**Kick-off: 1.5 kg spring flipper combat robot**

A robot-fighting club wants a radio-controlled, wheeled combat robot with a spring flipper. Members will fight it, break it and mend it in their own workshop, which has plain machines and hand tools. We will build three a year.

**What it must do**
- Throw a 1.5 kg opponent at least 100 mm up, and be ready to fire again within 3 s.
- Drive at 2 m/s or more and push with 15 N.
- Last a three-minute bout on one charge.
- Survive shots that miss, with nothing on the arm to slow it.

**Limits**
- The class limit is 1.5 kg, ready to fight. That includes a lid, armour and front attachments, which the club makes. Give the lid and the attachments somewhere to fix.
- Ready to fight, arm down and before armour, it must fit a gauge box 250 mm long, 220 mm wide and 90 mm high.
- The arena is indoors, with a flat steel floor and some dust and swarf.

**Event safety rules**
- Outside the arena the weapon must be held mechanically, whether it is raised or wound down.
- One removable link, pulled by hand without tools, must cut the power to all motors. It must be reachable with the arm in either position.
- Everything must stop if the radio signal is lost.

**Upkeep**
- A wheel must come off between bouts with one hand tool.
- Broken structural parts must be quick to remake one at a time.

**Our shop and suppliers**
We have a laser cutter, lathe, mill, sheet folder, welding bench, several 3D printers, wood and plastics tools, and an electronics bench. Outside firms supply castings, mouldings, springs, circuit boards, cut rubber, plating and the usual hobby and engineering catalogue parts.

# The design

**1. What the brief demands in numbers**

Raising 1.5 kg by 100 mm takes 1.5 × 9.81 × 0.1 = 1.5 J. The arm, recoil and a poor hit will waste much of the energy, so I aim to store over 5 J. A miss puts nearly all of it into the robot itself, which makes the arm's stop a main load case. The other case is the winder stalling, perhaps against a locked arm.

**2. Springs round the pivot**

An extension spring on a 35 mm lever would need 6.4 / 0.035 = 183 N and about 55 mm of stretch, along the space where motors and battery must sit. Two torsion springs round the pivot use only the width beside the arm.

- Each is 3 mm music wire with six turns and gives about 32 N mm per degree.
- The arm moves 90°. Wound down, the springs are turned 100° and give 2 × 32 × 100 = 6.4 N m. At the top 10° remains, or 0.64 N m.
- Stored energy released: (6.4 + 0.64) / 2 × 1.57 = 5.5 J.
- Wire stress when armed: 32 × 3,200 / (π × 3³) = 1,207 MPa, against 1,290 MPa allowed.

At the prong tips, 156 mm out, the armed push is 6.4 / 0.156 = 41 N.

**3. One motor winds and fires**

A latch would need a release of its own that can drag it off under load. Instead, a cord winds onto a drum with a free end. A ramp on the drum pushes the cord off after about 329° of wrap, so each turn gives one shot.

- Armed, the cord has a 34.6 mm lever on the arm: 6.4 / 0.0346 = 185 N.
- On the 32 mm drum the cord's centre runs at 17.75 mm, so the drum needs 185 × 0.01775 = 3.3 N m.
- A hobby servo converted to turn without end gives 3.4 N m lasting and 6.9 N m at stall.
- A 40 mm drum would cut the cord's lever to about 18 mm and need 7.5 N m, beyond stall.

The ramp climbs 4.5 mm over 120°, about 7°. I estimate 3 to 5 N m while it sheds; this is still to be tested. The cord gains a twist with every shot, so it ends in a small ball-bearing swivel in the arm. It runs on the robot's centreline and doesn't pull the arm sideways.

**4. Catching a missed shot**

The arm's heel lands on a rubber block 20 mm thick, 35 mm behind the pivot, and squeezes it by 8 mm. The block sits on an aluminium bar, 20 × 8 mm, under two tails of the chassis. I estimate a blow of 1,100 N, or 1,600 N if the chassis can't recoil.

With screws 130 mm apart and the load spread over 30 mm, the bar sees 550 × 65 − 550 × 7.5 = 31,600 N mm. Its section modulus is 213 mm³, so the stress is 148 MPa, or 216 MPa at 1,600 N. 6061-T6 yields at about 240 MPa.

**5. One tube as pivot, spring core and brace**

A 19 × 1.2 mm aluminium tube crosses the robot in slots that open to the rear. The complete flipper therefore slides in as one unit, and two clamps squeeze the tube. Each spring hooks round a shoulder bolt in the tube. The bolt's head bears in the clamp and stops the tube turning.

A 6 mm hardened pin through arm and tube is the weapon lock. It goes through the left half with the arm raised and the right half with it wound down.

**6. Two drive motors, four wheels**

Four gearmotors would add about 140 g, and the rear pair would run into the pivot tube. Two gearmotors between the axles drive all four wheels through 6 mm toothed belts at 1:1.

- Tyres of 52 mm at 1,000 rpm give π × 0.052 × 1,000 / 60 = 2.7 m/s.
- Lasting push: 2 × 0.3 / 0.026 = 23 N.
- With 28-tooth pulleys, stock belts of 222 and 153 mm set centres of 69 and 34.5 mm, without tensioners.
- The rear wheels stand 6.3 mm further out, one belt lane, so one hub design fits all four corners.
- Each wheel runs on two bearings and one shoulder bolt.

Four magnets under the floor, 3.5 mm above the steel, add grip.

**7. A body that can be remade without tooling**

At three a year, tooling is out. A bolted plate frame would need a joint at every corner. I print the chassis in ABS in one piece, with 11 mm side walls that hold axles and gearboxes. Four front pillars and the two rear corners take lid screws; with the front ones alone, the lid would run over 100 mm back with nothing to hold it down. Two dovetail sockets take attachments.

**8. Power and wiring**

The mean draw of 60 W for 0.05 h uses 3 Wh; the 15.2 V, 0.66 Ah pack holds 10 Wh. Current passes a 25 A fuse and then the removable link on the left wall, clear of the arm. Main leads are 16 AWG; those to the link and the drive controller pass under a printed guard below the left motor. Motor leads cross ahead of the springs. The winder's supply goes through two lever connectors.

**Making**
- Printed ABS: chassis, floor down; arm halves on their outer faces, so that layers run along the arm; tube clamps, servo clamp and nut wedges, solid.
- Printed PLA: hubs; drum, solid and in fine layers for a smooth ramp.
- Printed PETG: motor pulleys, because their shafts carry motor heat.
- Aluminium: pivot tube turned and cross-drilled; stop bar sawn and drilled.
- Springs coiled; buffer and battery pad cut from sheet; power board etched and soldered.
- Bought: gearmotors, servo, bearings, belts, tyres, fasteners, lock pin, magnets and electronics.

**Assembly and service**
1. Fit magnets, axle nuts, drive controller and receiver.
2. Fit gearmotors and pulleys, then the wheels, looping each belt on before its wheel is bolted.
3. Fit the power board and link socket.
4. Build servo, horn and drum; clamp them in the cradle.
5. Build arm, tube and springs on the bench; slide them in with the springs slack and clamp the tube.
6. Draw the arm forward, insert the lock pin, and screw on the stop bar.
7. Draw the cord's knots up at 400 N and set its length so that it sheds 4° of drum after the arm has landed.
8. Strap in the battery, join the winder's leads, plug the battery in, and put the link in last.

A wheel comes off with one 3 mm key. To replace a motor, its leads must be unsoldered.

**Check against the brief**

| Target | Verdict |
|---|---|
| 1.5 kg complete | To be weighed. Estimate 1,150 g bare, but the pieces may add up to 1,310 g, leaving 190 to 350 g for lid, armour and attachments |
| 250 × 220 × 90 mm | Met: about 219 × 199 × 76 mm, loose connectors included |
| Throw 1.5 kg by 100 mm | To be tested; 5.5 J stored against 1.5 J |
| Ready in 3 s | To be tested; a turn at half the servo's 420° a second takes 360 / 210 = 1.7 s |
| 2 m/s | Met at rated motor speed: 2.7 m/s |
| 15 N push | Motors give 23 N; grip to be tested |
| Three minutes | To be tested; 3 of 10 Wh |
| Missed shots | To be tested |
| Weapon held, both positions | Not yet met: the pin fits both, but at 6 mm is too weak against a stalled winder; for a thicker one, tube, arm, anchor bolts and clamps are still to be worked out, and so is a hook that holds the wound arm while the pin goes in |
| Link without tools | Met: its tab stands 20 mm above the left wall and 40 mm beside the arm, raised or down, and all three motors are fed through it |
| Stop on lost signal | To be tested on the controllers |
| Wheel off with one tool | Met: one shoulder bolt, 3 mm key |
| Arena dust and swarf | Not yet met: the boards need an insulating coat and the motors covers |
| Lid and attachment fixings | Met: six screw holes for the lid, two of them in the rear corners, and two sockets for attachments |
| Quick single remakes | To be tested; printed parts need no tooling, the tube and stop bar a drilling jig |

**Trade-offs and open points**
- Shot timing depends on the cord's length, which has no adjuster. A wrong length fires early or jams, and high cord friction could stall the servo. Before release the cord needs an adjuster, and the shedding torque must be measured against the servo's 6.9 N m.
- Firing against the locked, raised arm puts about 25 N m through pin, tube and clamps. I estimate 800 MPa in the pin, of about 1,050. A factor of 1.3 is too little for a safety lock, so before release the pin must grow to 8 mm, which gives 800 × (6 / 8)³ = 338 MPa; the tube and arm with their wider holes, and the clamps, must be worked out for the 25 N m, and the tube and arm for a missed shot's blow too. So must the anchor bolts: without the clamps' friction, each head takes 12.5 / 0.01675 = 746 N, 7.25 mm outside the tube. That puts about 740 MPa in the M5 thread, which yields at 600.
- With the link out or the signal lost, only gear friction holds a wound arm until the lock pin is in, and the cord lies close to its shedding point. A hand reaches over the arm to fit that pin, so the chassis still needs a hook that is first swung over the wound arm from the side and holds the springs' 6.4 N m, at the cost of some weight. This need is missed so far: the hook's pivot, its reach over a beam whose top lies 26 mm above the chassis, and what keeps it aside in a fight have to be worked out.
- Belt tension depends on the print's accuracy, so the axle centres must be measured on the first chassis and corrected in the next.
- Peak current can reach 27 A, above the fuse's rating. The length of such peaks has to be checked against the fuse's time curve, or the controllers' current limits lowered.
- The lever connectors hang on their wires and must be tied down before a fight; the chassis has no tie point for them yet.
- Only the bearings' shields keep out swarf. Protection from the arena's dust and swarf is thus not yet met: the power board and controllers need an insulating coat, and covers for the open motors are still to be designed.

The model doesn't have the changes named above yet: it still has the 6 mm lock pin, with the tube, arm, anchor bolts and clamps as they were, and lacks the hook for the wound arm, the cord's adjuster, a tie point for the lever connectors, the insulating coat and the motors' covers.

design.py (build123d, millimetres) builds the pieces and their assembly, and ends with product, the parts list, where each made piece names the folder of its shop programs. Its other words: bodies: what moves as one, the first standing still; joins: how the copies of a body hold; joints: a tree, each at 0 in the pose drawn; loose: taken away before the rest moves; stops: copies that meet at the end of a range; couples: gears, screws, belts and cables; rolls: how it runs on the floor; springs: their two ends; cables: drawn only; order: each copy with the way it comes from, and how far; show: about six seconds of the product at work; along: threaded on before the wire is fixed; bends: pressed aside as the other moves; in_place: wound, tied or threaded where it sits; yearly: how many are made in a year; spec: the ratings, loads, sizes and flows of such a product; drives: what moves each axis; tools: tool points with their payload; unit: two parts of one bought reducer or screw. Part 1 of 2:

FILE: design.py
"""A 1.5 kg combat robot with four driven wheels and a spring flipper, which a slip-off winch winds down."""

from math import acos, atan2, cos, degrees, hypot, pi, radians, sin, sqrt

from build123d import *


SIDES = (1, -1)  # right, left
UP = (Align.CENTER, Align.CENTER, Align.MIN)
DOWN = (Align.CENTER, Align.CENTER, Align.MAX)
LEAD_IN = 0.5
FIT = 0.2  # round a bought part in a printed pocket

# Chassis: y runs from the front face to the rear
BOTTOM, FLOOR, TOP = 3.5, 6, 42
HALF_WIDTH, WALL = 65, 11
INSIDE = HALF_WIDTH - WALL
FRONT_DEPTH, FLOOR_END = 15, 110
GATE_HALF, GATE_SILL = 21.5, 20
SOCKET_FROM, SOCKET_TO, SOCKET_SILL = 37.5, 47, 15.5  # dovetail sockets for front attachments
SOCKET_FLARE = INSIDE - SOCKET_TO
LID_HOLES, LID_HOLE_DEPTH = ((27.5, 8), (56.5, 8), (64, 110)), 14  # the last one in the rear corner, clear of pivot tube and axle nut
CROSS_WALL_Y, CROSS_WALL, RIB, PARTITION_TOP = 66, 2.5, 2, 36.5
BLOCK_IN, BLOCK_OUT, BLOCK_FRONT, BLOCK_REAR, LENGTH = 40, 70, 104, 130, 136
BLOCK_GUSSET = 3
ROOF = 1.5  # the block's top runs on over its tube clamp
WINDOW_X, WINDOW_WIDTH, WINDOW_HEIGHT = -44, 12, 17  # cable way in the cross wall

# Thread-forming screws for plastics
SCREW, SCREW_PILOT, SCREW_CLEAR, SCREW_HEAD = 3.5, 2.8, 3.9, 6.6
SERVO_SCREW_LENGTH = 32
TUBE_SCREW, TUBE_SCREW_PILOT, TUBE_SCREW_CLEAR, TUBE_SCREW_HEAD, TUBE_SCREW_LENGTH = 2.9, 2.3, 3.4, 5.5, 19

# Magnets
MAGNET_D, MAGNET_T, MAGNET_COVER = 20, 5, 2
MAGNETS = ((26.5, 12.2), (55, 110))
MAGNET_SCREW, MAGNET_SCREW_LENGTH, MAGNET_PILOT = 5, 16, 4

# Belt drive: HTD 3M, 6 wide
PITCH, TEETH, BELT_WIDTH = 3, 28, 6
FRONT_BELT, REAR_BELT = 222, 153
PULLEY_R = TEETH * PITCH / (2 * pi) - 0.38
BELT_BACK, BELT_TOOTH_R, BELT_TOOTH_DEPTH = 1.2, 0.85, 1.15
GROOVE_R, GROOVE_DEPTH = 0.95, 1.3
FRONT_SPAN, REAR_SPAN = ((length - TEETH * PITCH) / 2 for length in (FRONT_BELT, REAR_BELT))
AXLE_Z, FRONT_Y = 26, 18
MOTOR_Y = FRONT_Y + FRONT_SPAN
REAR_Y = MOTOR_Y + REAR_SPAN
STAGGER = 6.3  # from the front belt's lane to the rear one's

# Wheels: sizes along the axle count from the face that the washer lies on
TYRE_D, TYRE_BORE, TYRE_WIDTH, TYRE_RIBS = 52, 44, 12.5, 64
TREAD_GROOVE, TREAD_DEPTH = 0.9, 0.7
FLANGE_R, FLANGE_FROM, FLANGE_RIM = 15.5, 0.9, 0.5
LANE_FROM, LANE, OUTER_FLANGE = 3.1, 6.4, 1.5
TYRE_FROM, HUB_RIM_R, HUB_RIM_T = 13, 22.6, 0.5
BEARING_BORE, BEARING_D, BEARING_WIDTH, INNER_RING_D, OUTER_RING_BORE = 6, 19, 6, 10.2, 10.8  # 626ZZ
BEARING_RELIEF, BEARING_SEAT, TYRE_STRETCH = 16.5, 18.94, 1.8
HUB_LIP_R, HUB_LIP_T = 23.2, 1.2  # keeps the tyre from walking off outward
AXLE_WASHER_D, AXLE_WASHER_T = 18, 1.6  # ISO 7093 M6: spreads the axle's tilt over the wall
SPACER_D, SHIM_T, SPACER_LENGTH = 10, 1, 8  # before and between a wheel's two bearings
SHOULDER_D, SHOULDER_THREAD, SHOULDER_HEAD, SHOULDER_HEAD_HEIGHT = 6, 9.5, 10, 4.5  # socket shoulder bolt, M5, head and thread to ISO 7379
AXLE_SHOULDER, SHORT_SHOULDER = 25, 5
NUT_FLATS, NUT_T = 8, 4  # DIN 557 M5
AXLE_NUT_SEAT = 6.5  # under the washer's face
M5_CLEAR = 5.4

# Gearmotors
GEARBOX_D, GEARBOX_LENGTH, GEARBOX_FACE, GEAR_RATIO = 22, 26, 60, 19
BELL_D, MOTOR_LENGTH, MOTOR_BASE = 24.5, 14.5, 2
BOSS_D, BOSS_HEIGHT = 10, 2
SHAFT_D, SHAFT_FLAT, SHAFT_LENGTH = 6, 2.5, 37.5
FACE_HOLES, FACE_SCREW_GRIP = 12, 2.7  # four M2 on a square
SET_SCREW_LENGTH, SET_NUT_SEAT, SET_NUT_FLATS, SET_NUT_T = 8, 7.5, 5.5, 2.4  # M3 in a trapped nut

# Pivot tube, its clamps and the springs
TUBE_D, TUBE_WALL, TUBE_HALF, ANCHOR_HOLE = 19, 1.2, 58, 5.1
CLAMP_GAP, TUBE_END_PLAY = 0.8, 0.4
CLAMP_SEAT, CLAMP_BACK = 138.5, 5  # where the screws' heads bear, and how much thicker the clamps are round them and behind the anchor bolts
TUBE_SCREWS = ((55, 38.8), (45, 11.5), (55, 11.5))  # x, z
NUT_WEDGE_LENGTH = 22  # a plug in each end of the tube holds the anchor bolt's nut
CROSS_PIN_D, CROSS_PIN_LENGTH = 3, 24  # through the tube's middle: it keeps the arm in line with the drum
WIRE, COIL_R, COIL_PITCH, COIL_TURNS, COIL_FROM = 3, 11.6, 3.1, 6, 19.7  # music wire EN 10270-1 DH: 1200 MPa armed, of 1290 allowed
PRELOAD = 30  # degrees that the springs are wound up with the arm raised
LEG_LENGTH, HOOK_LENGTH = 44, 6
HOOK_R = (SHOULDER_D + WIRE) / 2

# Arm: its own x runs along the beam from the pivot, y toward its back
ARM_RAISED, ARM_OVER = 70, 20  # above level as drawn, and how much further it flies until the buffer has stopped it
ARM_HALF, PRONG_WIDTH = 15, 10
ARM_HUB_R, ARM_BORE = 16, 19.4
BEAM_UNDER, BEAM_BACK, NECK_FRONT, THROAT_R = 22, 42, 12, 7
HEEL_BACK, HEEL_RUN, HEEL_R = 48, 60, 3  # the beam deepens toward the heel, which strikes the buffer
KNEE, PRONG_ANGLE, PRONG_DEPTH, PRONG_LENGTH = 98.5, 40, 14.5, 69.5
FORK_FROM, FORK_ROOT, FORK_RISE = 62, 101, 6
BOLT_LINE = (BEAM_UNDER + BEAM_BACK) / 2
ARM_BOLTS = ((84, BOLT_LINE), (55, BOLT_LINE), (18, BOLT_LINE))
LEG_BOLT = (29, BOLT_LINE)
LEG_NUT_LENGTH, LOCK_NUT_POCKET = 20, 6.5  # one long nut takes both leg bolts
LEG_SPACER, LEG_SLEEVE, LEG_WASHER_D, LEG_WASHER_T = 3, 4, 12, 1  # a spring's leg lies trapped between spacer and washer (ISO 7093 M4)
M4_CLEAR = 4.5
CORD_HOLE_AT, CORD_HOLE_D, CORD_FLARE, CORD_FLARE_DEPTH = 70, 6, 1.8, 3.5
SWIVEL_SEAT, KNOT_ROOM_D = 28, 14
BUSH_BORE, BUSH_D, BUSH_FLANGE_D, BUSH_FLANGE_T = 4, 5.96, 9, 1  # in the swivel's inner ring; the knot bears on it

# Weapon lock: a hardened pin through arm and tube. In the left half it holds the raised arm against the winder, in the right one the wound arm against the springs
LOCK_D, LOCK_LENGTH, LOCK_RING_D, LOCK_RING_WIRE = 6, 65, 22, 1.6
LOCK_BALL_D, LOCK_BALL_AT, LOCK_OVER_BALL = 2, 4, 6.4  # a sprung ball near the tip catches behind the tube's far wall
LOCK_ANGLE, LOCK_DEPTH, LOCK_HOLE, LOCK_OUT = 75, 14.5, 6.1, 80  # from the beam's line; beyond the pivot; in the tube; drawn clear of the arm

# Arm stop: a rubber buffer on a bar under two tails of the chassis. A miss brings it 3.5 J and 1100 N, or 5.5 J and 1600 N if the chassis can't recoil
BUFFER_LENGTH, BUFFER_T, BUFFER_SQUEEZE, BUFFER_LEVER = 20, 20, 8, 35
STOP_BAR_T, STOP_SCREW_LENGTH = 8, 20
TAIL_WIDTH, TAIL_END_TOP = 10, 22

# Winder
DRUM_Y, DRUM_Z = 36, 27
DRUM_D, DRUM_FLANGE_D, DRUM_FROM, DRUM_FLANGE, DRUM_WIDTH, DRUM_HOLLOW = 32, 40, -6.5, 4.5, 9, 24
RAMP_ARC, RAMP_AHEAD = 120, 8  # it rises from flange to rim at 7 degrees, too gently for the cord to climb it, and ends RAMP_AHEAD before the cord's anchor
CORD, KNOT_D = 3.5, 7
SHED_LEDGE = CORD / 4  # the cord falls off when the ramp leaves it so little of the drum
RELEASE_LAG = 4  # degrees of drum for the cord's stretch; set by the knots, which are drawn up at 400 N first
SERVO_LENGTH, SERVO_WIDTH, SERVO_HEIGHT, SERVO_FACE, SERVO_OUTPUT = 40, 20, 35, -10.5, 10.5  # standard case, less its back cover
TAB_SPAN, TAB_T, TAB_BELOW, TAB_HOLES = 54, 2.5, 10, (48, 10)
SERVO_Y = DRUM_Y - SERVO_OUTPUT + SERVO_LENGTH / 2
SPLINE_D, SPLINE_LENGTH = 5.9, 4  # 25-tooth servo spline
HORN_D, HORN_HOLES, HORN_T, HORN_SPIGOT, HORN_WEB = 20, 14, 3.7, 8, 1.5
CRADLE_FROM, CRADLE_TO, CRADLE_REAR = -32, -7.5, 73.7
LANDING_FROM, LANDING_SLOPE, LANDING_STEP = -18.5, 4.5, 1  # the clamp's top slopes down to where the arm lands
SERVO_SCREW_X, SERVO_SCREW_SPAN, SERVO_SCREW_SEAT = -12.5, 46.6, 39

# Electrics
BOARD_SIZE, BOARD_CORNER, BOARD_T, BOARD_Y, BOARD_Z = (36, 30), 1.5, 1.6, 89.2, 10.5
BOARD_HOLES, BOARD_POSTS, BOARD_HOLE_D = ((7.5, -11.5), (-2.4, 11.8)), ((-4.5, -11.5), (14.5, 11.5)), 2.4  # the battery's socket stands between the screws
XT60_SIZE, XT60_PITCH, XT60_HEIGHT, XT60_PLUG, XT60_NOSE, XT60_HOLE_D = (15.6, 8.2), 7.2, 16, 8, 7.5, 4.5
BATTERY_SOCKET, FUSE_AT = (0, 1.5), (-4.4, -10.6)  # a finger fits between the plug and each motor
FUSE_PINS, FUSE_HOLE_D, FUSE_HOLDER = (9.92, 3.4), 1.78, (16, 6.7, 7.4)  # Keystone 3568, for a mini blade fuse
LINK_PADS, DRIVE_PADS = ((-15.3, -11.6), (-15.3, -5.6)), ((-15.3, 0.6), (-15.3, 6.6))  # all leads are soldered in from below
WINDER_PADS, RECEIVER_PADS = ((-7.3, -0.6), (-7.3, 4.2)), ((5.4, 12.6), (1.7, 12.6))  # plus, minus
MAIN_LEAD_D, MAIN_HOLE_D, LEAD_HOLE_D = 3, 2.15, 1.6  # 16 AWG, its holes, and those for 18 AWG
GUARD_GAP, GUARD_T, GUARD_TOP, GUARD_REAR = 1.25, 1.5, 18, 106  # a saddle under the left motor's bell, beneath which the leads pass
LINK_Y, LINK_WAY_FLOOR, LINK_TAB = 50, 13, 12  # the link stands on the left wall, clear of the arm
LINK_FLANGE, LINK_FLANGE_T, LINK_HOLES = 27, 3, 20.5  # XT60E panel socket
SMALL_SCREW, SMALL_PILOT = 2.2, 1.7
BATTERY_SIZE, BATTERY_AT, BATTERY_BED = (26, 48, 28), (37, 41.5), 8  # on edge in its bay, standing above the rib for the fingers
PAD_SIZE, PAD_CORNER, PAD_T = (22, 32), 3, 4
STRAP_WIDTH, STRAP_T, STRAP_DRAW = 12, 1, 0.2  # hook and loop, round the pack and its bed
DRIVE_ESC_SIZE, DRIVE_ESC_AT = (20, 28, 6), (-43.3, 83.5)
WINDER_ESC_SIZE = (15, 30, 5.5)
RECEIVER_SIZE, RECEIVER_AT = (18, 26, 7), (-43.5, 42)  # stowed under the servo, not left hanging on its lead

# Lever connectors, which hang on their wires ahead of the front left corner
LEVER_SIZE, LEVER_WAYS, LEVER_PITCH = (30, 8.4, 18.6), 5, 5.6  # WAGO 221-415
LEAD_D, LEVER_GRIP = 2.2, 9  # 18 AWG
LEVERS_AT, LEVERS_TILT = (-78, -40, 68), (44, 21, 30)

# Worked out
TUBE_R = TUBE_D / 2
LEG_ANGLE = 180 - ARM_RAISED - degrees(atan2(LEG_BOLT[1], LEG_BOLT[0]) + acos((COIL_R + HOOK_R) / hypot(*LEG_BOLT)))
COIL_ARC = 360 * COIL_TURNS + LEG_ANGLE
ANCHOR_X = round(COIL_FROM + COIL_PITCH * COIL_ARC / 360 + HOOK_R, 1)
TUBE_NUT_SEAT = sqrt((TUBE_R - TUBE_WALL) ** 2 - (NUT_FLATS / 2) ** 2)  # the bolt draws the nut's edges into the bore
CORD_R = (DRUM_D + CORD) / 2
CORD_LANE = DRUM_FLANGE + CORD / 2 + 0.25
RAMP_RISE = DRUM_WIDTH - DRUM_FLANGE
HUB_LENGTH = TYRE_FROM + TYRE_WIDTH + HUB_LIP_T
INNER_BEARING = AXLE_WASHER_T + SHIM_T
OUTER_BEARING = INNER_BEARING + BEARING_WIDTH + SPACER_LENGTH
AXLE_STACK = OUTER_BEARING + BEARING_WIDTH
PULLEY_LANES = LANE + STAGGER
SET_SCREW_Z = LANE_FROM + LANE / 2  # a key reaches it between the front belt's runs
KNOT_AT, KNOT_Z = DRUM_HOLLOW / 2 - sqrt(KNOT_D ** 2 - (CORD + 2 * FIT) ** 2) / 2, DRUM_WIDTH - KNOT_D / 2  # sunk under the face that the cord is shed across
LINK_X = -INSIDE - XT60_SIZE[1] / 2
BATTERY_BOTTOM = BATTERY_BED + PAD_T
BATTERY_TOP = BATTERY_BOTTOM + BATTERY_SIZE[2]
STOP_Y, STOP_BAR_TOP = REAR_Y + BUFFER_LEVER, BOTTOM + STOP_BAR_T
TAIL_IN, STOP_SCREW_X = BLOCK_OUT - TAIL_WIDTH, BLOCK_OUT - TAIL_WIDTH / 2
HEEL = STOP_BAR_TOP + BUFFER_T - BUFFER_SQUEEZE - AXLE_Z  # the heel's face lies level on the squeezed buffer
LOCKS = [(side * ARM_HALF / 2, 180 - raised - LOCK_ANGLE) for side, raised in ((-1, ARM_RAISED), (1, 0))]  # x and direction of the tube's two holes


def polar(radius, angle):
    return radius * cos(radians(angle)), radius * sin(radians(angle))


def cord_run(lowered):
    """With the arm lowered so far: the cord's free length, and the angle at which it meets the drum."""
    y, z = (a + b for a, b in zip((REAR_Y - DRUM_Y, AXLE_Z - DRUM_Z), polar(hypot(CORD_HOLE_AT, BEAM_UNDER), 180 - ARM_RAISED + lowered - degrees(atan2(BEAM_UNDER, CORD_HOLE_AT)))))
    return sqrt(y * y + z * z - CORD_R ** 2), degrees(atan2(z, y) + acos(CORD_R / hypot(y, z)))


def drum_turn(lowered):
    """How far the drum turns from the drawn pose to lower the arm so far."""
    (free, meets), (free_now, meets_now) = cord_run(lowered), cord_run(0)
    return degrees((free_now - free) / CORD_R) + meets - meets_now


# So many degrees of cord lie on the drum when the ramp pushes it off
RELEASE = 360 - RAMP_AHEAD - RAMP_ARC * SHED_LEDGE / RAMP_RISE
ANCHOR_ANGLE = round(cord_run(ARM_RAISED)[1] + RELEASE - RELEASE_LAG - drum_turn(ARM_RAISED))


def across(x):
    """The plane at x on which a sketch has the chassis' y and z."""
    return Plane.YZ.offset(x)


def slab(x0, x1, y0, y1, z0, z1):
    """A block between two corners."""
    return Solid.make_box(x1 - x0, y1 - y0, z1 - z0, Plane((x0, y0, z0)))


def turned(profile):
    """A round body about z from its outline of (radius, z)."""
    with BuildPart() as body:
        with BuildSketch(Plane.XZ):
            Polygon(*profile, align=None)
        revolve(axis=Axis.Z)
    return body.part


def teardrop(diameter, roof=0.5):
    """A lying hole that prints without support: 45 degree shoulders up to a short bridge."""
    r = diameter / 2
    corner, half_bridge = r / sqrt(2), r * sqrt(2) - r - roof
    with BuildSketch() as hole:
        Circle(r)
        Polygon((corner, corner), (half_bridge, r + roof), (-half_bridge, r + roof), (-corner, corner), align=None)
    return hole.sketch


def gable(width, height):
    """An opening with a 45 degree roof, which prints without support."""
    half = width / 2
    with BuildSketch() as opening:
        Polygon((-half, 0), (half, 0), (half, height - half), (0, height), (-half, height - half), align=None)
    return opening.sketch


def pulley_grooves():
    """HTD 3M grooves, one of them on the x axis."""
    with BuildSketch() as grooves:
        with PolarLocations(PULLEY_R - GROOVE_DEPTH + GROOVE_R + 1, TEETH):
            SlotCenterToCenter(2, 2 * GROOVE_R)
    return grooves.sketch


def servo_room():
    """What the servo's case, tabs and horn take out of cradle and clamp."""
    z0, z1 = DRUM_Z - SERVO_WIDTH / 2, DRUM_Z + SERVO_WIDTH / 2
    tab = SERVO_FACE - TAB_BELOW
    return [
        slab(CRADLE_FROM - 1, CRADLE_TO + 1, SERVO_Y - SERVO_LENGTH / 2 - FIT, SERVO_Y + SERVO_LENGTH / 2 + FIT, z0, z1),
        slab(tab - TAB_T - FIT, tab + FIT, SERVO_Y - TAB_SPAN / 2 - FIT, SERVO_Y + TAB_SPAN / 2 + FIT, z0, z1),
        Solid.make_cylinder(HORN_D / 2 + 1, CRADLE_TO - SERVO_FACE + 1, Plane((SERVO_FACE, DRUM_Y, DRUM_Z), z_dir=(1, 0, 0))),
    ]


SERVO_SCREWS = [(SERVO_SCREW_X, SERVO_Y + way * SERVO_SCREW_SPAN / 2) for way in SIDES]


def make_chassis():
    step = BLOCK_OUT - HALF_WIDTH
    rear_face = HALF_WIDTH + STAGGER
    slot_end = TUBE_HALF + TUBE_END_PLAY
    bar_front, bar_rear = STOP_Y - BUFFER_LENGTH / 2 - FIT, STOP_Y + BUFFER_LENGTH / 2
    guard_in = GEARBOX_FACE - GEARBOX_LENGTH - MOTOR_LENGTH - 1
    with BuildPart() as chassis:
        # The right half: side wall with its corner pillar and rear block, gate pillar, sills, floor
        with BuildSketch(Plane.XY.offset(BOTTOM)):
            Polygon((SOCKET_TO, 0), (HALF_WIDTH, 0), (HALF_WIDTH, BLOCK_FRONT - step), (BLOCK_OUT, BLOCK_FRONT), (BLOCK_OUT, BLOCK_REAR), (BLOCK_IN, BLOCK_REAR),
                    (BLOCK_IN, BLOCK_FRONT), (INSIDE - BLOCK_GUSSET, BLOCK_FRONT), (INSIDE, BLOCK_FRONT - BLOCK_GUSSET), (INSIDE, FRONT_DEPTH), align=None)
            Polygon((GATE_HALF, 0), (SOCKET_FROM, 0), (SOCKET_FROM - SOCKET_FLARE, FRONT_DEPTH), (GATE_HALF, FRONT_DEPTH), align=None)
        extrude(amount=TOP - BOTTOM)
        add(slab(0, GATE_HALF, 0, FRONT_DEPTH, BOTTOM, GATE_SILL))
        add(slab(0, INSIDE, 0, FRONT_DEPTH, BOTTOM, SOCKET_SILL))
        add(slab(0, INSIDE, 0, FLOOR_END, BOTTOM, FLOOR))
        add(slab(0, INSIDE, CROSS_WALL_Y, CROSS_WALL_Y + CROSS_WALL, BOTTOM, PARTITION_TOP))
        with Locations([(*at, TOP) for at in LID_HOLES]):
            CounterSinkHole(SCREW_PILOT / 2, SCREW_PILOT / 2 + LEAD_IN, LID_HOLE_DEPTH, 90)

        # The block's roof, and its tail with the seat for the stop bar
        add(slab(BLOCK_IN, TAIL_IN, BLOCK_REAR, LENGTH, TOP - ROOF, TOP))
        with BuildSketch(across(TAIL_IN)):
            Polygon((BLOCK_REAR, BOTTOM), (bar_front, BOTTOM), (bar_front, STOP_BAR_TOP), (bar_rear, STOP_BAR_TOP), (bar_rear, TAIL_END_TOP), (LENGTH, TOP), (BLOCK_REAR, TOP), align=None)
        extrude(amount=TAIL_WIDTH)
        with Locations((STOP_SCREW_X, STOP_Y, STOP_BAR_TOP)):
            Cylinder(MAGNET_PILOT / 2, STOP_SCREW_LENGTH - STOP_BAR_T + 1, align=UP, mode=Mode.SUBTRACT)

        # Room for the motor pulley's flange, and the boss that sets the rear wheel out by one belt lane
        with BuildSketch(across(HALF_WIDTH)):
            with Locations((MOTOR_Y, AXLE_Z)):
                Circle(FLANGE_R + 2)
        extrude(amount=step, mode=Mode.SUBTRACT)
        with Locations(across(BLOCK_OUT).location * Pos(REAR_Y, AXLE_Z)):
            Cone(AXLE_WASHER_D / 2 + rear_face - BLOCK_OUT, AXLE_WASHER_D / 2, rear_face - BLOCK_OUT, align=UP)

        # Slot for the pivot tube, open to the rear, and the pilots of its clamp
        with BuildSketch(across(BLOCK_IN)):
            with Locations((REAR_Y, AXLE_Z)):
                Circle(TUBE_R)
                Polygon((0, -TUBE_R), (BLOCK_REAR - REAR_Y, -TUBE_R - FIT), (BLOCK_REAR - REAR_Y, TUBE_R + FIT), (0, TUBE_R), align=None)
        extrude(amount=slot_end - BLOCK_IN, mode=Mode.SUBTRACT)
        add(anchor_room(), mode=Mode.SUBTRACT)
        with Locations([Pos(x, BLOCK_REAR, z) * Rot(-90, 0, 0) for x, z in TUBE_SCREWS]):
            Hole(TUBE_SCREW_PILOT / 2, TUBE_SCREW_LENGTH - (CLAMP_SEAT - BLOCK_REAR) + 2)

        # Axles: a seat for the shoulder, and a nut pocket turned 45 degrees so that it prints without support
        for y, face, behind in ((FRONT_Y, HALF_WIDTH, INSIDE - SOCKET_FLARE), (REAR_Y, rear_face, slot_end)):
            with Locations(across(face).location * Pos(y, AXLE_Z)):
                CounterBoreHole(M5_CLEAR / 2, (SHOULDER_D + FIT) / 2, AXLE_SHOULDER - AXLE_STACK + 0.8, WALL)
            with BuildSketch(across(face - AXLE_NUT_SEAT)):
                with Locations((y, AXLE_Z)):
                    Rectangle(NUT_FLATS + FIT, NUT_FLATS + FIT, rotation=45)
            extrude(amount=behind - face + AXLE_NUT_SEAT, mode=Mode.SUBTRACT)

        # Gearbox pocket and face screws
        with BuildSketch(across(INSIDE)):
            with Locations((MOTOR_Y, AXLE_Z)):
                add(teardrop(GEARBOX_D + 2 * FIT))
        extrude(amount=GEARBOX_FACE - INSIDE, mode=Mode.SUBTRACT)
        with BuildSketch(across(GEARBOX_FACE)):
            with Locations((MOTOR_Y, AXLE_Z)):
                add(teardrop(BOSS_D + FIT))
        extrude(amount=HALF_WIDTH - GEARBOX_FACE, mode=Mode.SUBTRACT)
        with Locations(across(HALF_WIDTH).location * Pos(MOTOR_Y, AXLE_Z)):
            with GridLocations(FACE_HOLES, FACE_HOLES, 2, 2):
                CounterBoreHole(1.2, 2.1, HALF_WIDTH - GEARBOX_FACE - FACE_SCREW_GRIP, HALF_WIDTH - GEARBOX_FACE)

        with Locations([(*at, BOTTOM) for at in MAGNETS]):  # over the magnets and round their screws
            Cylinder(MAGNET_D / 2 + FIT + MAGNET_COVER, MAGNET_T + MAGNET_COVER, align=UP)
        with Locations((*MAGNETS[0], BOTTOM)):
            Cylinder(MAGNET_SCREW, GATE_SILL - BOTTOM, align=UP)
        mirror(about=Plane.YZ)

        # Battery bay rib, servo cradle
        add(slab(GATE_HALF - RIB / 2, GATE_HALF + RIB / 2, FRONT_DEPTH, CROSS_WALL_Y, BOTTOM, PARTITION_TOP))
        add(slab(CRADLE_FROM - FIT, CRADLE_TO + FIT, CROSS_WALL_Y, CROSS_WALL_Y + CROSS_WALL, GATE_SILL, TOP), mode=Mode.SUBTRACT)
        add(slab(CRADLE_FROM, CRADLE_TO, FRONT_DEPTH, CRADLE_REAR, BOTTOM, GATE_SILL))
        add(servo_room(), mode=Mode.SUBTRACT)
        with Locations([(x, y, GATE_SILL) for x, y in SERVO_SCREWS]):
            Hole(SCREW_PILOT / 2, GATE_SILL - BOTTOM)

        # The battery's bed, with slots and a groove in the underside for its strap
        add(slab(BATTERY_AT[0] - BATTERY_SIZE[0] / 2 + 0.5, BATTERY_AT[0] + BATTERY_SIZE[0] / 2 - 0.5, FRONT_DEPTH, CROSS_WALL_Y, FLOOR, BATTERY_BED))
        with Locations((*BATTERY_AT, BOTTOM)):
            Box(BATTERY_SIZE[0], STRAP_WIDTH + 1, STRAP_T, align=UP, mode=Mode.SUBTRACT)
            with GridLocations(BATTERY_SIZE[0] + STRAP_T, 0, 2, 1):
                Box(STRAP_T + 1, STRAP_WIDTH + 1, FLOOR - BOTTOM, align=UP, mode=Mode.SUBTRACT)

        # Magnet pockets in the underside
        with Locations(*MAGNET_PLACES):
            CounterBoreHole(MAGNET_PILOT / 2, MAGNET_D / 2 + FIT, MAGNET_T, MAGNET_SCREW_LENGTH + 0.5)

        # The guard between the left motor's bell and the leads
        with BuildSketch(across(CRADLE_FROM)):
            with Locations((CRADLE_REAR, FLOOR)):
                Rectangle(GUARD_REAR - CRADLE_REAR, GUARD_TOP - FLOOR, align=Align.MIN)
                Rectangle(GUARD_REAR - CRADLE_REAR - GUARD_T, GUARD_TOP - FLOOR - GUARD_T, align=Align.MIN, mode=Mode.SUBTRACT)
            with Locations((MOTOR_Y, AXLE_Z)):
                Circle(BELL_D / 2 + GUARD_GAP + GUARD_T)
                Circle(BELL_D / 2 + GUARD_GAP, mode=Mode.SUBTRACT)
            with Locations((CRADLE_REAR, FLOOR)):
                Rectangle(GUARD_REAR - CRADLE_REAR, GUARD_TOP - FLOOR, align=Align.MIN, mode=Mode.INTERSECT)
        extrude(amount=-CRADLE_FROM - guard_in)

        # Bosses and posts for the power board, the cable way, and the groove that lets the second motor's shaft down
        with Locations([(x, BOARD_Y + y, BOARD_Z) for x, y in BOARD_POSTS]):
            Cylinder(2, BOARD_Z - FLOOR, align=DOWN)
        with Locations([(x, BOARD_Y + y, BOARD_Z) for x, y in BOARD_HOLES]):
            Cylinder(2.8, BOARD_Z - FLOOR, align=DOWN)
            Hole(SMALL_PILOT / 2, BOARD_Z - BOTTOM)
        with BuildSketch(Plane.XZ.offset(-CROSS_WALL_Y)):
            with Locations((WINDOW_X, FLOOR)):
                add(gable(WINDOW_WIDTH, WINDOW_HEIGHT))
        extrude(amount=-CROSS_WALL, mode=Mode.SUBTRACT)
        add(slab(-GEARBOX_FACE, -INSIDE, MOTOR_Y - SHAFT_D / 2 - LEAD_IN, MOTOR_Y + SHAFT_D / 2 + LEAD_IN, AXLE_Z, TOP), mode=Mode.SUBTRACT)

        # A notch in the left wall takes the link's socket from above, with its leads on
        with Locations((LINK_X, LINK_Y, TOP)):
            Box(XT60_SIZE[1] + 2 * FIT, XT60_SIZE[0] + FIT, TOP - LINK_WAY_FLOOR, align=DOWN, mode=Mode.SUBTRACT)
            Box(XT60_SIZE[1] + 2 * FIT, LINK_FLANGE + 2 * FIT, LINK_FLANGE_T, align=DOWN, mode=Mode.SUBTRACT)
            with GridLocations(0, LINK_HOLES, 1, 2):
                Hole(SMALL_PILOT / 2, 11)
    return chassis.part


def anchor_room():
    """The pocket for a spring's hook in the right rear block and its clamp, whose back closes it.
    Its round roof is the seat of the anchor bolt's head, which keeps the springs, or the winder through the lock pin, from turning the tube."""
    front, rear = REAR_Y + TUBE_R / 2, REAR_Y + TUBE_R + SHORT_SHOULDER + SHOULDER_HEAD_HEIGHT + CLAMP_GAP + FIT
    return [
        slab(BLOCK_IN - 1, ANCHOR_X + HOOK_LENGTH + 1.5, front, rear, AXLE_Z - HOOK_R - WIRE, AXLE_Z),
        Solid.make_cylinder(SHOULDER_HEAD / 2 + 1.5 * FIT, rear - front, Plane((ANCHOR_X, front, AXLE_Z), z_dir=(0, 1, 0))),
    ]


def make_right_tube_clamp():
    rear = CLAMP_SEAT + CLAMP_BACK
    with BuildPart() as clamp:
        add(slab(BLOCK_IN, TAIL_IN - FIT, BLOCK_REAR + CLAMP_GAP, rear, BOTTOM, TOP - ROOF - FIT))
        chamfer(clamp.edges().filter_by(Axis.X).group_by(Axis.Y)[-1].sort_by(Axis.Z)[-1], CLAMP_BACK)
        with BuildSketch(across(BLOCK_IN)):  # the tongue that presses on the tube
            with Locations((REAR_Y + TUBE_R / 2, AXLE_Z)):
                Rectangle(LENGTH - REAR_Y - TUBE_R / 2, TUBE_D - 2 * FIT, align=(Align.MIN, Align.CENTER))
        extrude(amount=TUBE_HALF - BLOCK_IN)
        with BuildSketch(across(BLOCK_IN)):
            with Locations((REAR_Y, AXLE_Z)):
                Circle(TUBE_R)
        extrude(amount=TUBE_HALF - BLOCK_IN + TUBE_END_PLAY, mode=Mode.SUBTRACT)
        add(anchor_room(), mode=Mode.SUBTRACT)
        with Locations([Pos(x, rear, z) * Rot(-90, 0, 0) for x, z in TUBE_SCREWS]):
            CounterBoreHole(TUBE_SCREW_CLEAR / 2, TUBE_SCREW_HEAD / 2 + 0.75, CLAMP_BACK, rear - BLOCK_REAR)
        with Locations((TUBE_SCREWS[0][0], rear, TUBE_SCREWS[0][1])):  # the top hole is open to the roof
            Box(TUBE_SCREW_CLEAR, 2 * (rear - BLOCK_REAR), TUBE_SCREW_CLEAR, align=UP, mode=Mode.SUBTRACT)
    return clamp.part


def make_left_tube_clamp():
    with BuildPart() as clamp:
        add(mirror(make_right_tube_clamp(), Plane.YZ, mode=Mode.PRIVATE))
    return clamp.part


def make_servo_clamp():
    with BuildPart() as clamp:
        add(slab(CRADLE_FROM, CRADLE_TO, FRONT_DEPTH + FIT, CRADLE_REAR, GATE_SILL + CLAMP_GAP, TOP))
        fillet(clamp.edges().filter_by(Axis.Z).group_by(Axis.Y)[-1], 2)
        fillet(clamp.edges().filter_by(Axis.Z).group_by(Axis.Y)[0].sort_by(Axis.X)[-1], 2)
        with BuildSketch(Plane.XZ):
            Polygon((LANDING_FROM - LANDING_SLOPE, TOP), (LANDING_FROM, TOP - LANDING_STEP), (CRADLE_TO, TOP - LANDING_STEP), (CRADLE_TO, TOP), align=None)
        extrude(amount=-CRADLE_REAR, mode=Mode.SUBTRACT)
        add(servo_room(), mode=Mode.SUBTRACT)
        with Locations([(x, y, TOP) for x, y in SERVO_SCREWS]):
            CounterBoreHole(SCREW_CLEAR / 2, SCREW_HEAD / 2 + 2 * FIT, TOP - SERVO_SCREW_SEAT)
    return clamp.part


def make_pivot_tube():
    with BuildPart() as tube:
        with BuildSketch(Plane.YZ):
            Circle(TUBE_R)
            Circle(TUBE_R - TUBE_WALL, mode=Mode.SUBTRACT)
        extrude(amount=TUBE_HALF, both=True)
        chamfer(tube.edges().filter_by(GeomType.CIRCLE).group_by(SortBy.RADIUS)[-1], LEAD_IN)
        with Locations([Pos(side * ANCHOR_X, 0, 0) * Rot(-90, 0, 0) for side in SIDES]):
            Cylinder(ANCHOR_HOLE / 2, TUBE_R, align=UP, mode=Mode.SUBTRACT)
        with Locations([Pos(x, 0, 0) * Rot(angle - 90, 0, 0) for x, angle in LOCKS]):
            Hole(LOCK_HOLE / 2)
        with Locations(Rot(-90, 0, 0)):
            Hole(CROSS_PIN_D / 2)
    return tube.part


def make_nut_wedge():
    """Its outer end is z = 0 and goes flush with the tube's; the nut lies toward +x, in line with the screwdriver slot."""
    r, nut_z = TUBE_R - TUBE_WALL - FIT / 2, TUBE_HALF - ANCHOR_X
    with BuildPart() as wedge:
        Cylinder(r, NUT_WEDGE_LENGTH, align=UP)
        chamfer(wedge.edges().filter_by(GeomType.CIRCLE), LEAD_IN)
        with Locations(Pos(TUBE_NUT_SEAT - NUT_T, 0, nut_z) * Rot(0, 90, 0)):
            Box(NUT_FLATS + FIT, NUT_FLATS + FIT, r, align=UP, mode=Mode.SUBTRACT)
            Hole(M5_CLEAR / 2, NUT_T)
        Box(r, 1.5, 1.6, align=UP, mode=Mode.SUBTRACT)
    return wedge.part


def make_stop_bar():
    with BuildPart() as bar:
        Box(2 * BLOCK_OUT, BUFFER_LENGTH, STOP_BAR_T, align=UP)
        with Locations([Pos(side * STOP_SCREW_X, 0, 0) * Rot(180, 0, 0) for side in SIDES]):
            CounterSinkHole(M5_CLEAR / 2, MAGNET_SCREW, counter_sink_angle=90)
    return bar.part


def make_buffer():
    with BuildPart() as buffer:
        with BuildSketch():
            RectangleRounded(2 * ARM_HALF, BUFFER_LENGTH, PAD_CORNER)
        extrude(amount=BUFFER_T)
    return buffer.part


def spring_path():
    """The right spring's wire about the x axis: leg, coil, the hook round the anchor bolt and its tail."""
    axis = Plane((COIL_FROM, 0, 0), x_dir=(0, *polar(1, LEG_ANGLE)), z_dir=(1, 0, 0))
    coil = axis * Edge.make_helix(COIL_PITCH, COIL_PITCH * COIL_ARC / 360, COIL_R, lefthand=True)
    leg = Edge.make_line(coil @ 0 + Vector(0, *polar(LEG_LENGTH, LEG_ANGLE + 90)), coil @ 0)
    heading, aside = Vector(0, 0, -1), Vector(1, 0, 0)
    hook = Edge.make_tangent_arc(coil @ 1, heading, coil @ 1 + (heading + aside) * HOOK_R)
    return [leg, coil, hook, Edge.make_line(hook @ 1, hook @ 1 + aside * HOOK_LENGTH)]


def make_right_spring():
    leg, coil, hook, tail = spring_path()
    turns = [coil.trim(k / (2 * COIL_TURNS), (k + 1) / (2 * COIL_TURNS)) for k in range(2 * COIL_TURNS)]
    with BuildPart() as spring:
        with BuildSketch(Plane(leg @ 0, z_dir=leg % 0)):
            Circle(WIRE / 2)
        sweep(path=Wire([leg, *turns, hook, tail]))
    return spring.part


def make_left_spring():
    with BuildPart() as spring:
        add(mirror(make_right_spring(), Plane.YZ, mode=Mode.PRIVATE))
    return spring.part


PRONG_WAY = Vector(*polar(1, -PRONG_ANGLE))
PRONG_ACROSS = Vector(*polar(1, 90 - PRONG_ANGLE))
TIP = Vector(KNEE, BEAM_UNDER) + PRONG_WAY * PRONG_LENGTH + PRONG_ACROSS * PRONG_DEPTH / 2
OUTER_KNEE = KNEE + (PRONG_DEPTH - (BEAM_BACK - BEAM_UNDER) * cos(radians(PRONG_ANGLE))) / sin(radians(PRONG_ANGLE))


def arm_outline(prong):
    """Hub, neck, heel and beam; then the prong of the outer layer, or the fork's root of the inner one."""
    if prong:
        end = [(KNEE, BEAM_UNDER), tuple(TIP - PRONG_ACROSS * PRONG_DEPTH / 2)[:2], tuple(TIP + PRONG_ACROSS * PRONG_DEPTH / 2)[:2], (OUTER_KNEE, BEAM_BACK)]
    else:
        end = [(FORK_FROM, BEAM_UNDER), (FORK_ROOT, BEAM_UNDER + FORK_RISE), (FORK_ROOT, BEAM_BACK)]
    with BuildSketch() as outline:
        Polygon((HEEL, 0), (NECK_FRONT, 0), (NECK_FRONT, BEAM_UNDER), *end, (HEEL_RUN, BEAM_BACK), (HEEL, HEEL_BACK), align=None)
        fillet(outline.vertices().sort_by_distance((HEEL, HEEL_BACK))[0], HEEL_R)
        Circle(ARM_HUB_R)
        fillet(outline.vertices().sort_by_distance((HEEL, ARM_HUB_R))[0], THROAT_R)
        fillet(outline.vertices().sort_by_distance((NECK_FRONT, BEAM_UNDER))[0], THROAT_R)
        fillet(outline.vertices().sort_by_distance((NECK_FRONT, sqrt(ARM_HUB_R ** 2 - NECK_FRONT ** 2)))[0], THROAT_R)
        if prong:
            fillet([outline.vertices().sort_by_distance(knee)[0] for knee in (end[0], end[-1])], THROAT_R)
            with Locations(TIP):
                Circle(PRONG_DEPTH / 2)
        else:
            fillet(outline.vertices().group_by(Axis.X)[-1], FORK_RISE)
    return outline.sketch


def lock_nut_pocket():
    with BuildSketch() as pocket:
        RegularPolygon((7 + FIT) / 2, 6, major_radius=False)  # M4
    return pocket.sketch


def arm_half():
    """The left half, from the seam at z = 0 outward."""
    r, seat = CORD_HOLE_D / 2, SWIVEL_SEAT
    groove_r, groove = CROSS_PIN_LENGTH / 2 + 2 * FIT, CROSS_PIN_D / 2 + FIT
    with BuildPart() as half:
        extrude(arm_outline(prong=False), ARM_HALF - PRONG_WIDTH, dir=(0, 0, 1))
        extrude(Pos(0, 0, ARM_HALF - PRONG_WIDTH) * arm_outline(prong=True), PRONG_WIDTH, dir=(0, 0, 1))
        # The bore, with the groove at the seam in which the tube's cross pin runs, and the lock pin's hole
        add(turned([(0, 0), (groove_r, 0), (groove_r, groove), (ARM_BORE / 2 + LEAD_IN, groove), (ARM_BORE / 2, groove + LEAD_IN), (ARM_BORE / 2, ARM_HALF - LEAD_IN), (ARM_BORE / 2 + LEAD_IN, ARM_HALF),
                    (0, ARM_HALF)]), mode=Mode.SUBTRACT)
        with BuildSketch(Plane((*polar(-LOCK_DEPTH, LOCK_ANGLE), ARM_HALF / 2), x_dir=polar(1, LOCK_ANGLE - 90), z_dir=polar(1, LOCK_ANGLE))):
            add(teardrop(LOCK_D + 2 * FIT))
        extrude(amount=LOCK_LENGTH, mode=Mode.SUBTRACT)
        # Flared cord hole; behind it the swivel bearing's seat and room for the knot
        with Locations(Pos(CORD_HOLE_AT, 0, 0) * Rot(-90, 0, 0)):
            add(turned([(0, BEAM_UNDER), (r + CORD_FLARE, BEAM_UNDER), (r, BEAM_UNDER + CORD_FLARE_DEPTH), (r, seat - 1), (KNOT_ROOM_D / 2, seat - 1), (KNOT_ROOM_D / 2, seat), (BEARING_D / 2, seat),
                        (BEARING_D / 2, seat + BEARING_WIDTH + FIT), (KNOT_ROOM_D / 2, seat + BEARING_WIDTH + FIT), (KNOT_ROOM_D / 2, BEAM_BACK), (0, BEAM_BACK)]), mode=Mode.SUBTRACT)
        with Locations(*ARM_BOLTS, LEG_BOLT):
            Hole(M4_CLEAR / 2)
        extrude(Pos(*LEG_BOLT) * lock_nut_pocket(), (LEG_NUT_LENGTH + FIT) / 2, mode=Mode.SUBTRACT)
    return half.part


def make_left_arm_half():
    with BuildPart() as half:
        add(arm_half())
        with BuildSketch(Plane.XY.offset(ARM_HALF)):  # lock nut pockets
            with Locations(*ARM_BOLTS):
                add(lock_nut_pocket())
        extrude(amount=-LOCK_NUT_POCKET, mode=Mode.SUBTRACT)
    return half.part


def make_right_arm_half():
    with BuildPart() as half:
        add(mirror(arm_half(), Plane.XY, mode=Mode.PRIVATE))
    return half.part


def make_drum():
    """The cord's anchor lies on the x axis; the drum winds counterclockwise."""
    r, steps = DRUM_D / 2, 12
    with BuildPart() as drum:
        for k in range(steps + 1):  # the helical ramp that pushes the cord off the free end
            with BuildSketch(Plane((0, 0, 0), x_dir=polar(1, RAMP_AHEAD + RAMP_ARC * k / steps), z_dir=polar(1, RAMP_AHEAD + RAMP_ARC * k / steps - 90))):
                with Locations((r - 1, DRUM_FLANGE / 2)):
                    Rectangle(DRUM_FLANGE_D / 2 - r + 0.9, DRUM_FLANGE / 2 - 0.05 + RAMP_RISE * (1 - k / steps), align=Align.MIN)
        loft()
        add(turned([(0, 0), (DRUM_FLANGE_D / 2 - LEAD_IN, 0), (DRUM_FLANGE_D / 2, LEAD_IN), (DRUM_FLANGE_D / 2, DRUM_FLANGE), (r, DRUM_FLANGE), (r, DRUM_WIDTH - LEAD_IN), (r - LEAD_IN, DRUM_WIDTH),
                    (DRUM_HOLLOW / 2, DRUM_WIDTH), (DRUM_HOLLOW / 2, DRUM_FLANGE), (0, DRUM_FLANGE)]))
        Hole((HORN_SPIGOT + FIT) / 2)  # centres on the horn's spigot
        with PolarLocations(HORN_HOLES / 2, 4, 45):
            Hole(3.4 / 2)
        with Locations((KNOT_AT, 0, KNOT_Z)):  # the knot's seat
            Sphere(KNOT_D / 2, mode=Mode.SUBTRACT)
        with BuildSketch(across(KNOT_AT)):
            with Locations((0, KNOT_Z)):
                Circle(CORD / 2 + FIT)
        extrude(amount=DRUM_FLANGE_D / 2, mode=Mode.SUBTRACT)
        with BuildSketch(Plane((r - 2.5, 0, KNOT_Z), z_dir=polar(1, -45))):  # eases the cord out of its hole
            Circle(CORD / 2 + FIT / 2)
        extrude(amount=3 * CORD, mode=Mode.SUBTRACT)
    return drum.part


def make_hub():
    """Pulley, dished web and tyre seat; inside, a bearing seat from each end with a shoulder between them."""
    lane_to, seat, tyre_to, bore = LANE_FROM + LANE, TYRE_BORE / 2, TYRE_FROM + TYRE_WIDTH, BEARING_SEAT / 2
    shoulder = INNER_BEARING + BEARING_WIDTH + FIT
    with BuildPart() as hub:
        add(turned([(bore + 1, FLANGE_FROM), (FLANGE_R, FLANGE_FROM), (FLANGE_R, FLANGE_FROM + FLANGE_RIM), (PULLEY_R, LANE_FROM), (PULLEY_R, lane_to),
                    (HUB_RIM_R, TYRE_FROM - HUB_RIM_T), (HUB_RIM_R, TYRE_FROM), (seat, TYRE_FROM + HUB_RIM_R - seat), (seat, tyre_to),
                    (HUB_LIP_R, tyre_to), (HUB_LIP_R, HUB_LENGTH - LEAD_IN), (HUB_LIP_R - LEAD_IN, HUB_LENGTH),
                    (bore + LEAD_IN, HUB_LENGTH), (bore, HUB_LENGTH - LEAD_IN), (bore, OUTER_BEARING), (BEARING_RELIEF / 2, OUTER_BEARING),
                    (BEARING_RELIEF / 2, shoulder), (bore, shoulder), (bore, INNER_BEARING)]))
        extrude(Pos(0, 0, LANE_FROM) * pulley_grooves(), LANE, mode=Mode.SUBTRACT)
    return hub.part


def make_motor_pulley():
    lane_to = LANE_FROM + PULLEY_LANES
    end = lane_to + OUTER_FLANGE
    with BuildPart() as pulley:
        add(turned([(0, FLANGE_FROM), (FLANGE_R, FLANGE_FROM), (FLANGE_R, FLANGE_FROM + FLANGE_RIM), (PULLEY_R, LANE_FROM), (PULLEY_R, lane_to),
                    (FLANGE_R, end - FLANGE_RIM - LEAD_IN), (FLANGE_R, end - LEAD_IN), (FLANGE_R - LEAD_IN, end), (0, end)]))
        extrude(Pos(0, 0, LANE_FROM) * pulley_grooves(), PULLEY_LANES, mode=Mode.SUBTRACT)
        with BuildSketch():  # D bore
            Circle((SHAFT_D + FIT) / 2)
            with Locations((SHAFT_FLAT + FIT / 2, 0)):
                Rectangle(SHAFT_D, SHAFT_D, align=(Align.MIN, Align.CENTER), mode=Mode.SUBTRACT)
        extrude(amount=end, mode=Mode.SUBTRACT)
        with Locations((0, 0, FLANGE_FROM)):
            Cone((SHAFT_D + FIT) / 2 + LEAD_IN, SHAFT_FLAT, 1.1, align=UP, mode=Mode.SUBTRACT)
        with Locations(Pos(PULLEY_R, 0, SET_SCREW_Z) * Rot(0, 90, 0)):  # for the set screw
            CounterBoreHole(3.4 / 2, 4.2 / 2, 2, PULLEY_R)
        with BuildSketch(across(SET_NUT_SEAT)):  # its nut slides in from the inner face
            with Locations((0, SET_SCREW_Z)):
                RegularPolygon((SET_NUT_FLATS + FIT) / 2, 6, major_radius=False, rotation=90)
                Rectangle(SET_NUT_FLATS + FIT, SET_SCREW_Z, align=(Align.CENTER, Align.MAX))
        extrude(amount=-SET_NUT_T - FIT, mode=Mode.SUBTRACT)
    return pulley.part


def make_power_board():
    with BuildPart() as board:
        with BuildSketch():
            RectangleRounded(*BOARD_SIZE, BOARD_CORNER)
            with Locations(*BOARD_HOLES):
                Circle(BOARD_HOLE_D / 2, mode=Mode.SUBTRACT)
            with Locations(BATTERY_SOCKET):
                with GridLocations(0, XT60_PITCH, 1, 2):
                    Circle(XT60_HOLE_D / 2, mode=Mode.SUBTRACT)
            with Locations(FUSE_AT):
                with GridLocations(*FUSE_PINS, 2, 2):
                    Circle(FUSE_HOLE_D / 2, mode=Mode.SUBTRACT)
            with Locations(*LINK_PADS, *DRIVE_PADS):
                Circle(MAIN_HOLE_D / 2, mode=Mode.SUBTRACT)
            with Locations(*WINDER_PADS):
                Circle(LEAD_HOLE_D / 2, mode=Mode.SUBTRACT)
        extrude(amount=BOARD_T)
    return board.part


def make_battery_pad():
    with BuildPart() as pad:
        with BuildSketch():
            RectangleRounded(*PAD_SIZE, PAD_CORNER)
        extrude(amount=PAD_T)
    return pad.part


# Bought parts


def make_tyre():
    with BuildPart() as tyre:
        with BuildSketch():
            Circle(TYRE_D / 2)
            Circle((TYRE_BORE - TYRE_STRETCH) / 2, mode=Mode.SUBTRACT)
            with PolarLocations(TYRE_D / 2, TYRE_RIBS, 180 / TYRE_RIBS):
                Rectangle(2 * TREAD_DEPTH, TREAD_GROOVE, mode=Mode.SUBTRACT)
        extrude(amount=TYRE_WIDTH)
    return tyre.part


def make_belt(span):
    """On two pulleys, at the origin and span along y; a tooth lies on the x axis."""
    pitch_r = TEETH * PITCH / (2 * pi)
    root = PULLEY_R - BELT_TOOTH_DEPTH + BELT_TOOTH_R
    places = []
    for k in range(round(2 * span / PITCH) + TEETH):
        lap, run = divmod(k * PITCH, span + pi * pitch_r)
        angle = degrees(max(run - span, 0) / pitch_r)
        places.append(Pos(0, span / 2) * Rot(0, 0, 180 * lap) * Pos(0, min(run, span) - span / 2) * Rot(0, 0, angle) * Pos(root + 0.25, 0))
    with BuildPart() as belt:
        with BuildSketch():
            with Locations((0, span / 2)):
                SlotCenterToCenter(span, 2 * (PULLEY_R + BELT_BACK), rotation=90)
                SlotCenterToCenter(span, 2 * PULLEY_R, rotation=90, mode=Mode.SUBTRACT)
            with Locations(*places):
                SlotCenterToCenter(0.5, 2 * BELT_TOOTH_R)
        extrude(amount=BELT_WIDTH / 2, both=True)
    return belt.part


def make_ring(bore, outside, length):
    """Washers, spacers and bearing rings, standing on z = 0."""
    with BuildPart() as ring:
        Cylinder(outside / 2, length, align=UP)
        Hole(bore / 2)
    return ring.part

def make_screw(d, length, head_d, head_height, key, dome=False, shoulder=0):
    """A socket screw: the head stands on z = 0, the shank points down."""
    r, head = d / 2, head_d / 2
    shank = [(r, -shoulder), (SHOULDER_D / 2, -shoulder), (SHOULDER_D / 2, 0)] if shoulder else [(r, 0)]
    with BuildPart() as screw:
        with BuildSketch(Plane.XZ):
            with BuildLine():
                rim = head_height * (0.2 if dome else 0.9)
                Polyline((0, head_height), (0, -length), (0.8 * r, -length), (r, 0.2 * r - length), *shank, (head, 0), (head, rim))
                crown = (0.7 * key if dome else head - 0.1 * head_height, head_height)
                RadiusArc((head, rim), crown, -head_d * 0.55) if dome else Line((head, rim), crown)
                Line(crown, (0, head_height))
            make_face()
        revolve(axis=Axis.Z)
        with BuildSketch(Plane.XY.offset(head_height)):
            RegularPolygon(key / 2, 6, major_radius=False)
        extrude(amount=-0.6 * head_height, mode=Mode.SUBTRACT)
    return screw.part


def make_shoulder_bolt(shoulder):
    return make_screw(5, shoulder + SHOULDER_THREAD, SHOULDER_HEAD, SHOULDER_HEAD_HEIGHT, 3, shoulder=shoulder)


def make_countersunk_screw(length):
    r = MAGNET_SCREW / 2
    with BuildPart() as screw:
        add(turned([(0, 0), (0, -length), (0.7 * r, -length), (r, 1 - length), (r, -r), (2 * r, 0)]))
        with BuildSketch():
            RegularPolygon(1.5, 6, major_radius=False)
        extrude(amount=-2, mode=Mode.SUBTRACT)
    return screw.part


def make_set_screw():
    with BuildPart() as screw:
        Cylinder(1.5, SET_SCREW_LENGTH, align=DOWN)
        chamfer(screw.edges().sort_by(Axis.Z)[0], 0.35)
        with BuildSketch():
            RegularPolygon(0.75, 6, major_radius=False)
        extrude(amount=-2, mode=Mode.SUBTRACT)
    return screw.part


def make_set_nut():
    with BuildPart() as nut:
        with BuildSketch():
            RegularPolygon(SET_NUT_FLATS / 2, 6, major_radius=False)
        extrude(amount=SET_NUT_T)
        Hole(1.5)
    return nut.part


def make_square_nut():
    with BuildPart() as nut:
        Box(NUT_FLATS, NUT_FLATS, NUT_T, align=UP)
        Hole(2.5)
    return nut.part


def make_lock_nut():
    with BuildPart() as nut:
        with BuildSketch():
            RegularPolygon(3.5, 6, major_radius=False)
        extrude(amount=3.2)
        with Locations((0, 0, 3.2)):
            Cone(3.3, 2.8, 1.8, align=UP)
        Hole(2)
    return nut.part


def make_long_nut():
    with BuildPart() as nut:
        with BuildSketch():
            RegularPolygon(3.5, 6, major_radius=False)
        extrude(amount=LEG_NUT_LENGTH / 2, both=True)
        Hole(2)
    return nut.part


def make_swivel_bush():
    """Its flange lies on z = 0."""
    r, flange = BUSH_D / 2, BUSH_FLANGE_D / 2
    with BuildPart() as bush:
        add(turned([(BUSH_BORE / 2, -BEARING_WIDTH), (r - 0.3, -BEARING_WIDTH), (r, 0.3 - BEARING_WIDTH), (r, 0), (flange, 0), (flange, BUSH_FLANGE_T), (BUSH_BORE / 2, BUSH_FLANGE_T)]))
    return bush.part


def make_cross_pin():
    with BuildPart() as pin:
        Cylinder(CROSS_PIN_D / 2, CROSS_PIN_LENGTH, align=UP)
        chamfer(pin.edges().filter_by(GeomType.CIRCLE), 0.3)
    return pin.part


def make_lock_pin():
    """Its tip is z = 0."""
    r, head = LOCK_D / 2, LOCK_LENGTH + 6
    with BuildPart() as pin:
        add(turned([(0, 0), (r - LEAD_IN, 0), (r, LEAD_IN), (r, LOCK_LENGTH), (r + 1, LOCK_LENGTH), (r + 1, head), (0, head)]))
        with Locations(Pos(0, 0, head - 3 + LOCK_RING_D / 2) * Rot(0, 90, 0)):
            Torus(LOCK_RING_D / 2, LOCK_RING_WIRE / 2)
        with Locations(Pos(r, 0, LOCK_BALL_AT) * Rot(0, 90, 0)):
            Cylinder(LOCK_BALL_D / 2, LOCK_BALL_D / 4, align=DOWN, mode=Mode.SUBTRACT)
            Sphere(LOCK_BALL_D / 2, align=DOWN)
    return pin.part


def make_battery_strap():
    """Closed round the pack and its bed, and drawn down on the pack; it lies on z = 0."""
    width, height = BATTERY_SIZE[0], BATTERY_TOP - STRAP_DRAW - BOTTOM - STRAP_T
    with BuildPart() as strap:
        with BuildSketch(Plane.XZ):
            for grow, mode in ((STRAP_T, Mode.ADD), (0, Mode.SUBTRACT)):
                with BuildSketch(mode=Mode.PRIVATE) as loop:
                    with Locations((0, STRAP_T + height / 2)):
                        Rectangle(width + 2 * grow, height + 2 * grow)
                    fillet(loop.vertices().group_by(Axis.Y)[-1], 3 + grow)
                    fillet(loop.vertices().group_by(Axis.Y)[0], 0.5 + grow)
                add(loop.sketch, mode=mode)
        extrude(amount=STRAP_WIDTH / 2, both=True)
    return strap.part


def make_magnet():
    with BuildPart() as magnet:
        Cylinder(MAGNET_D / 2, MAGNET_T, align=DOWN)
        CounterSinkHole(3, MAGNET_SCREW, counter_sink_angle=90)
    return magnet.part


MOTOR_BACK = -GEARBOX_LENGTH - MOTOR_LENGTH


def make_gearmotor_case():
    """The gearbox with the motor's base and stator; its mounting face is z = 0."""
    r, base = GEARBOX_D / 2, -GEARBOX_LENGTH - MOTOR_BASE
    with BuildPart() as case:
        add(turned([(SHAFT_D / 2 + 0.02, BOSS_HEIGHT), (BOSS_D / 2 - 0.3, BOSS_HEIGHT), (BOSS_D / 2, BOSS_HEIGHT - 0.3), (BOSS_D / 2, 0), (r - LEAD_IN, 0), (r, -LEAD_IN), (r, 0.3 - GEARBOX_LENGTH),
                    (r - 0.3, -GEARBOX_LENGTH), (r + 0.5, -GEARBOX_LENGTH), (r + 0.5, base + 0.4), (4, base + 0.4), (4, base - 1), (9.5, base - 1), (9.5, MOTOR_BACK + 3.5),
                    (1.52, MOTOR_BACK + 3.5), (1.52, -GEARBOX_LENGTH / 2), (SHAFT_D / 2 + 0.02, -GEARBOX_LENGTH / 2)][::-1]))
        with GridLocations(FACE_HOLES, FACE_HOLES, 2, 2):
            Cylinder(1, 4, align=DOWN, mode=Mode.SUBTRACT)
    return case.part


def make_gearmotor_rotor():
    r, skirt = BELL_D / 2, -GEARBOX_LENGTH - MOTOR_BASE
    with BuildPart() as rotor:
        add(turned([(0, MOTOR_BACK), (r - 2, MOTOR_BACK), (r - 0.6, MOTOR_BACK + 0.8), (r - 0.6, MOTOR_BACK + 3), (r, MOTOR_BACK + 3), (r, skirt), (9.8, skirt), (9.8, MOTOR_BACK + 3),
                    (1.5, MOTOR_BACK + 3), (1.5, -GEARBOX_LENGTH / 2 - 0.2), (0, -GEARBOX_LENGTH / 2 - 0.2)]))
        with BuildSketch(Plane.XY.offset(MOTOR_BACK)):
            with PolarLocations(6.5, 6):
                Circle(2)
        extrude(amount=3, mode=Mode.SUBTRACT)
    return rotor.part


def make_gearmotor_shaft():
    with BuildPart() as shaft:
        add(turned([(0, 0.1 - GEARBOX_LENGTH / 2), (SHAFT_D / 2, 0.1 - GEARBOX_LENGTH / 2), (SHAFT_D / 2, SHAFT_LENGTH - LEAD_IN), (SHAFT_D / 2 - LEAD_IN, SHAFT_LENGTH), (0, SHAFT_LENGTH)]))
        add(slab(SHAFT_FLAT, SHAFT_D, -SHAFT_D, SHAFT_D, BOSS_HEIGHT + 1, SHAFT_LENGTH), mode=Mode.SUBTRACT)
    return shaft.part


def make_servo_case():
    """The output is the z axis, the top of the case z = 0, its length along x."""
    middle = SERVO_LENGTH / 2 - SERVO_OUTPUT
    with BuildPart() as case:
        with BuildSketch():
            with Locations((middle, 0)):
                RectangleRounded(SERVO_LENGTH, SERVO_WIDTH, 1.5)
        extrude(amount=-SERVO_HEIGHT)
        with BuildSketch(Plane.XY.offset(-TAB_BELOW)):
            with Locations((middle, 0)):
                RectangleRounded(TAB_SPAN, SERVO_WIDTH - 1.5, 1.5)
                with GridLocations(*TAB_HOLES, 2, 2):
                    Circle(2.2, mode=Mode.SUBTRACT)
        extrude(amount=-TAB_T)
        with BuildSketch(Plane.XY.offset(3 - SERVO_HEIGHT)):  # the seam behind the centre case
            with Locations((middle, 0)):
                Rectangle(SERVO_LENGTH + 1, SERVO_WIDTH + 1)
                RectangleRounded(SERVO_LENGTH - 0.6, SERVO_WIDTH - 0.6, 1.2, mode=Mode.SUBTRACT)
        extrude(amount=0.4, mode=Mode.SUBTRACT)
        Cylinder(SPLINE_D / 2 + 0.02, 10, align=DOWN, mode=Mode.SUBTRACT)
    return case.part


def spline_section():
    with BuildSketch() as spline:
        Polygon(*[polar(SPLINE_D / 2 - 0.3 * (k % 2), 7.2 * k) for k in range(50)], align=None)  # 25 teeth
    return spline.sketch


def make_servo_output():
    with BuildPart() as output:
        Cylinder(SPLINE_D / 2, 9.9, align=DOWN)
        extrude(spline_section(), SPLINE_LENGTH)
        with Locations((0, 0, SPLINE_LENGTH)):
            Hole(1.5, 8)
    return output.part


HORN_FACE = DRUM_FROM - SERVO_FACE
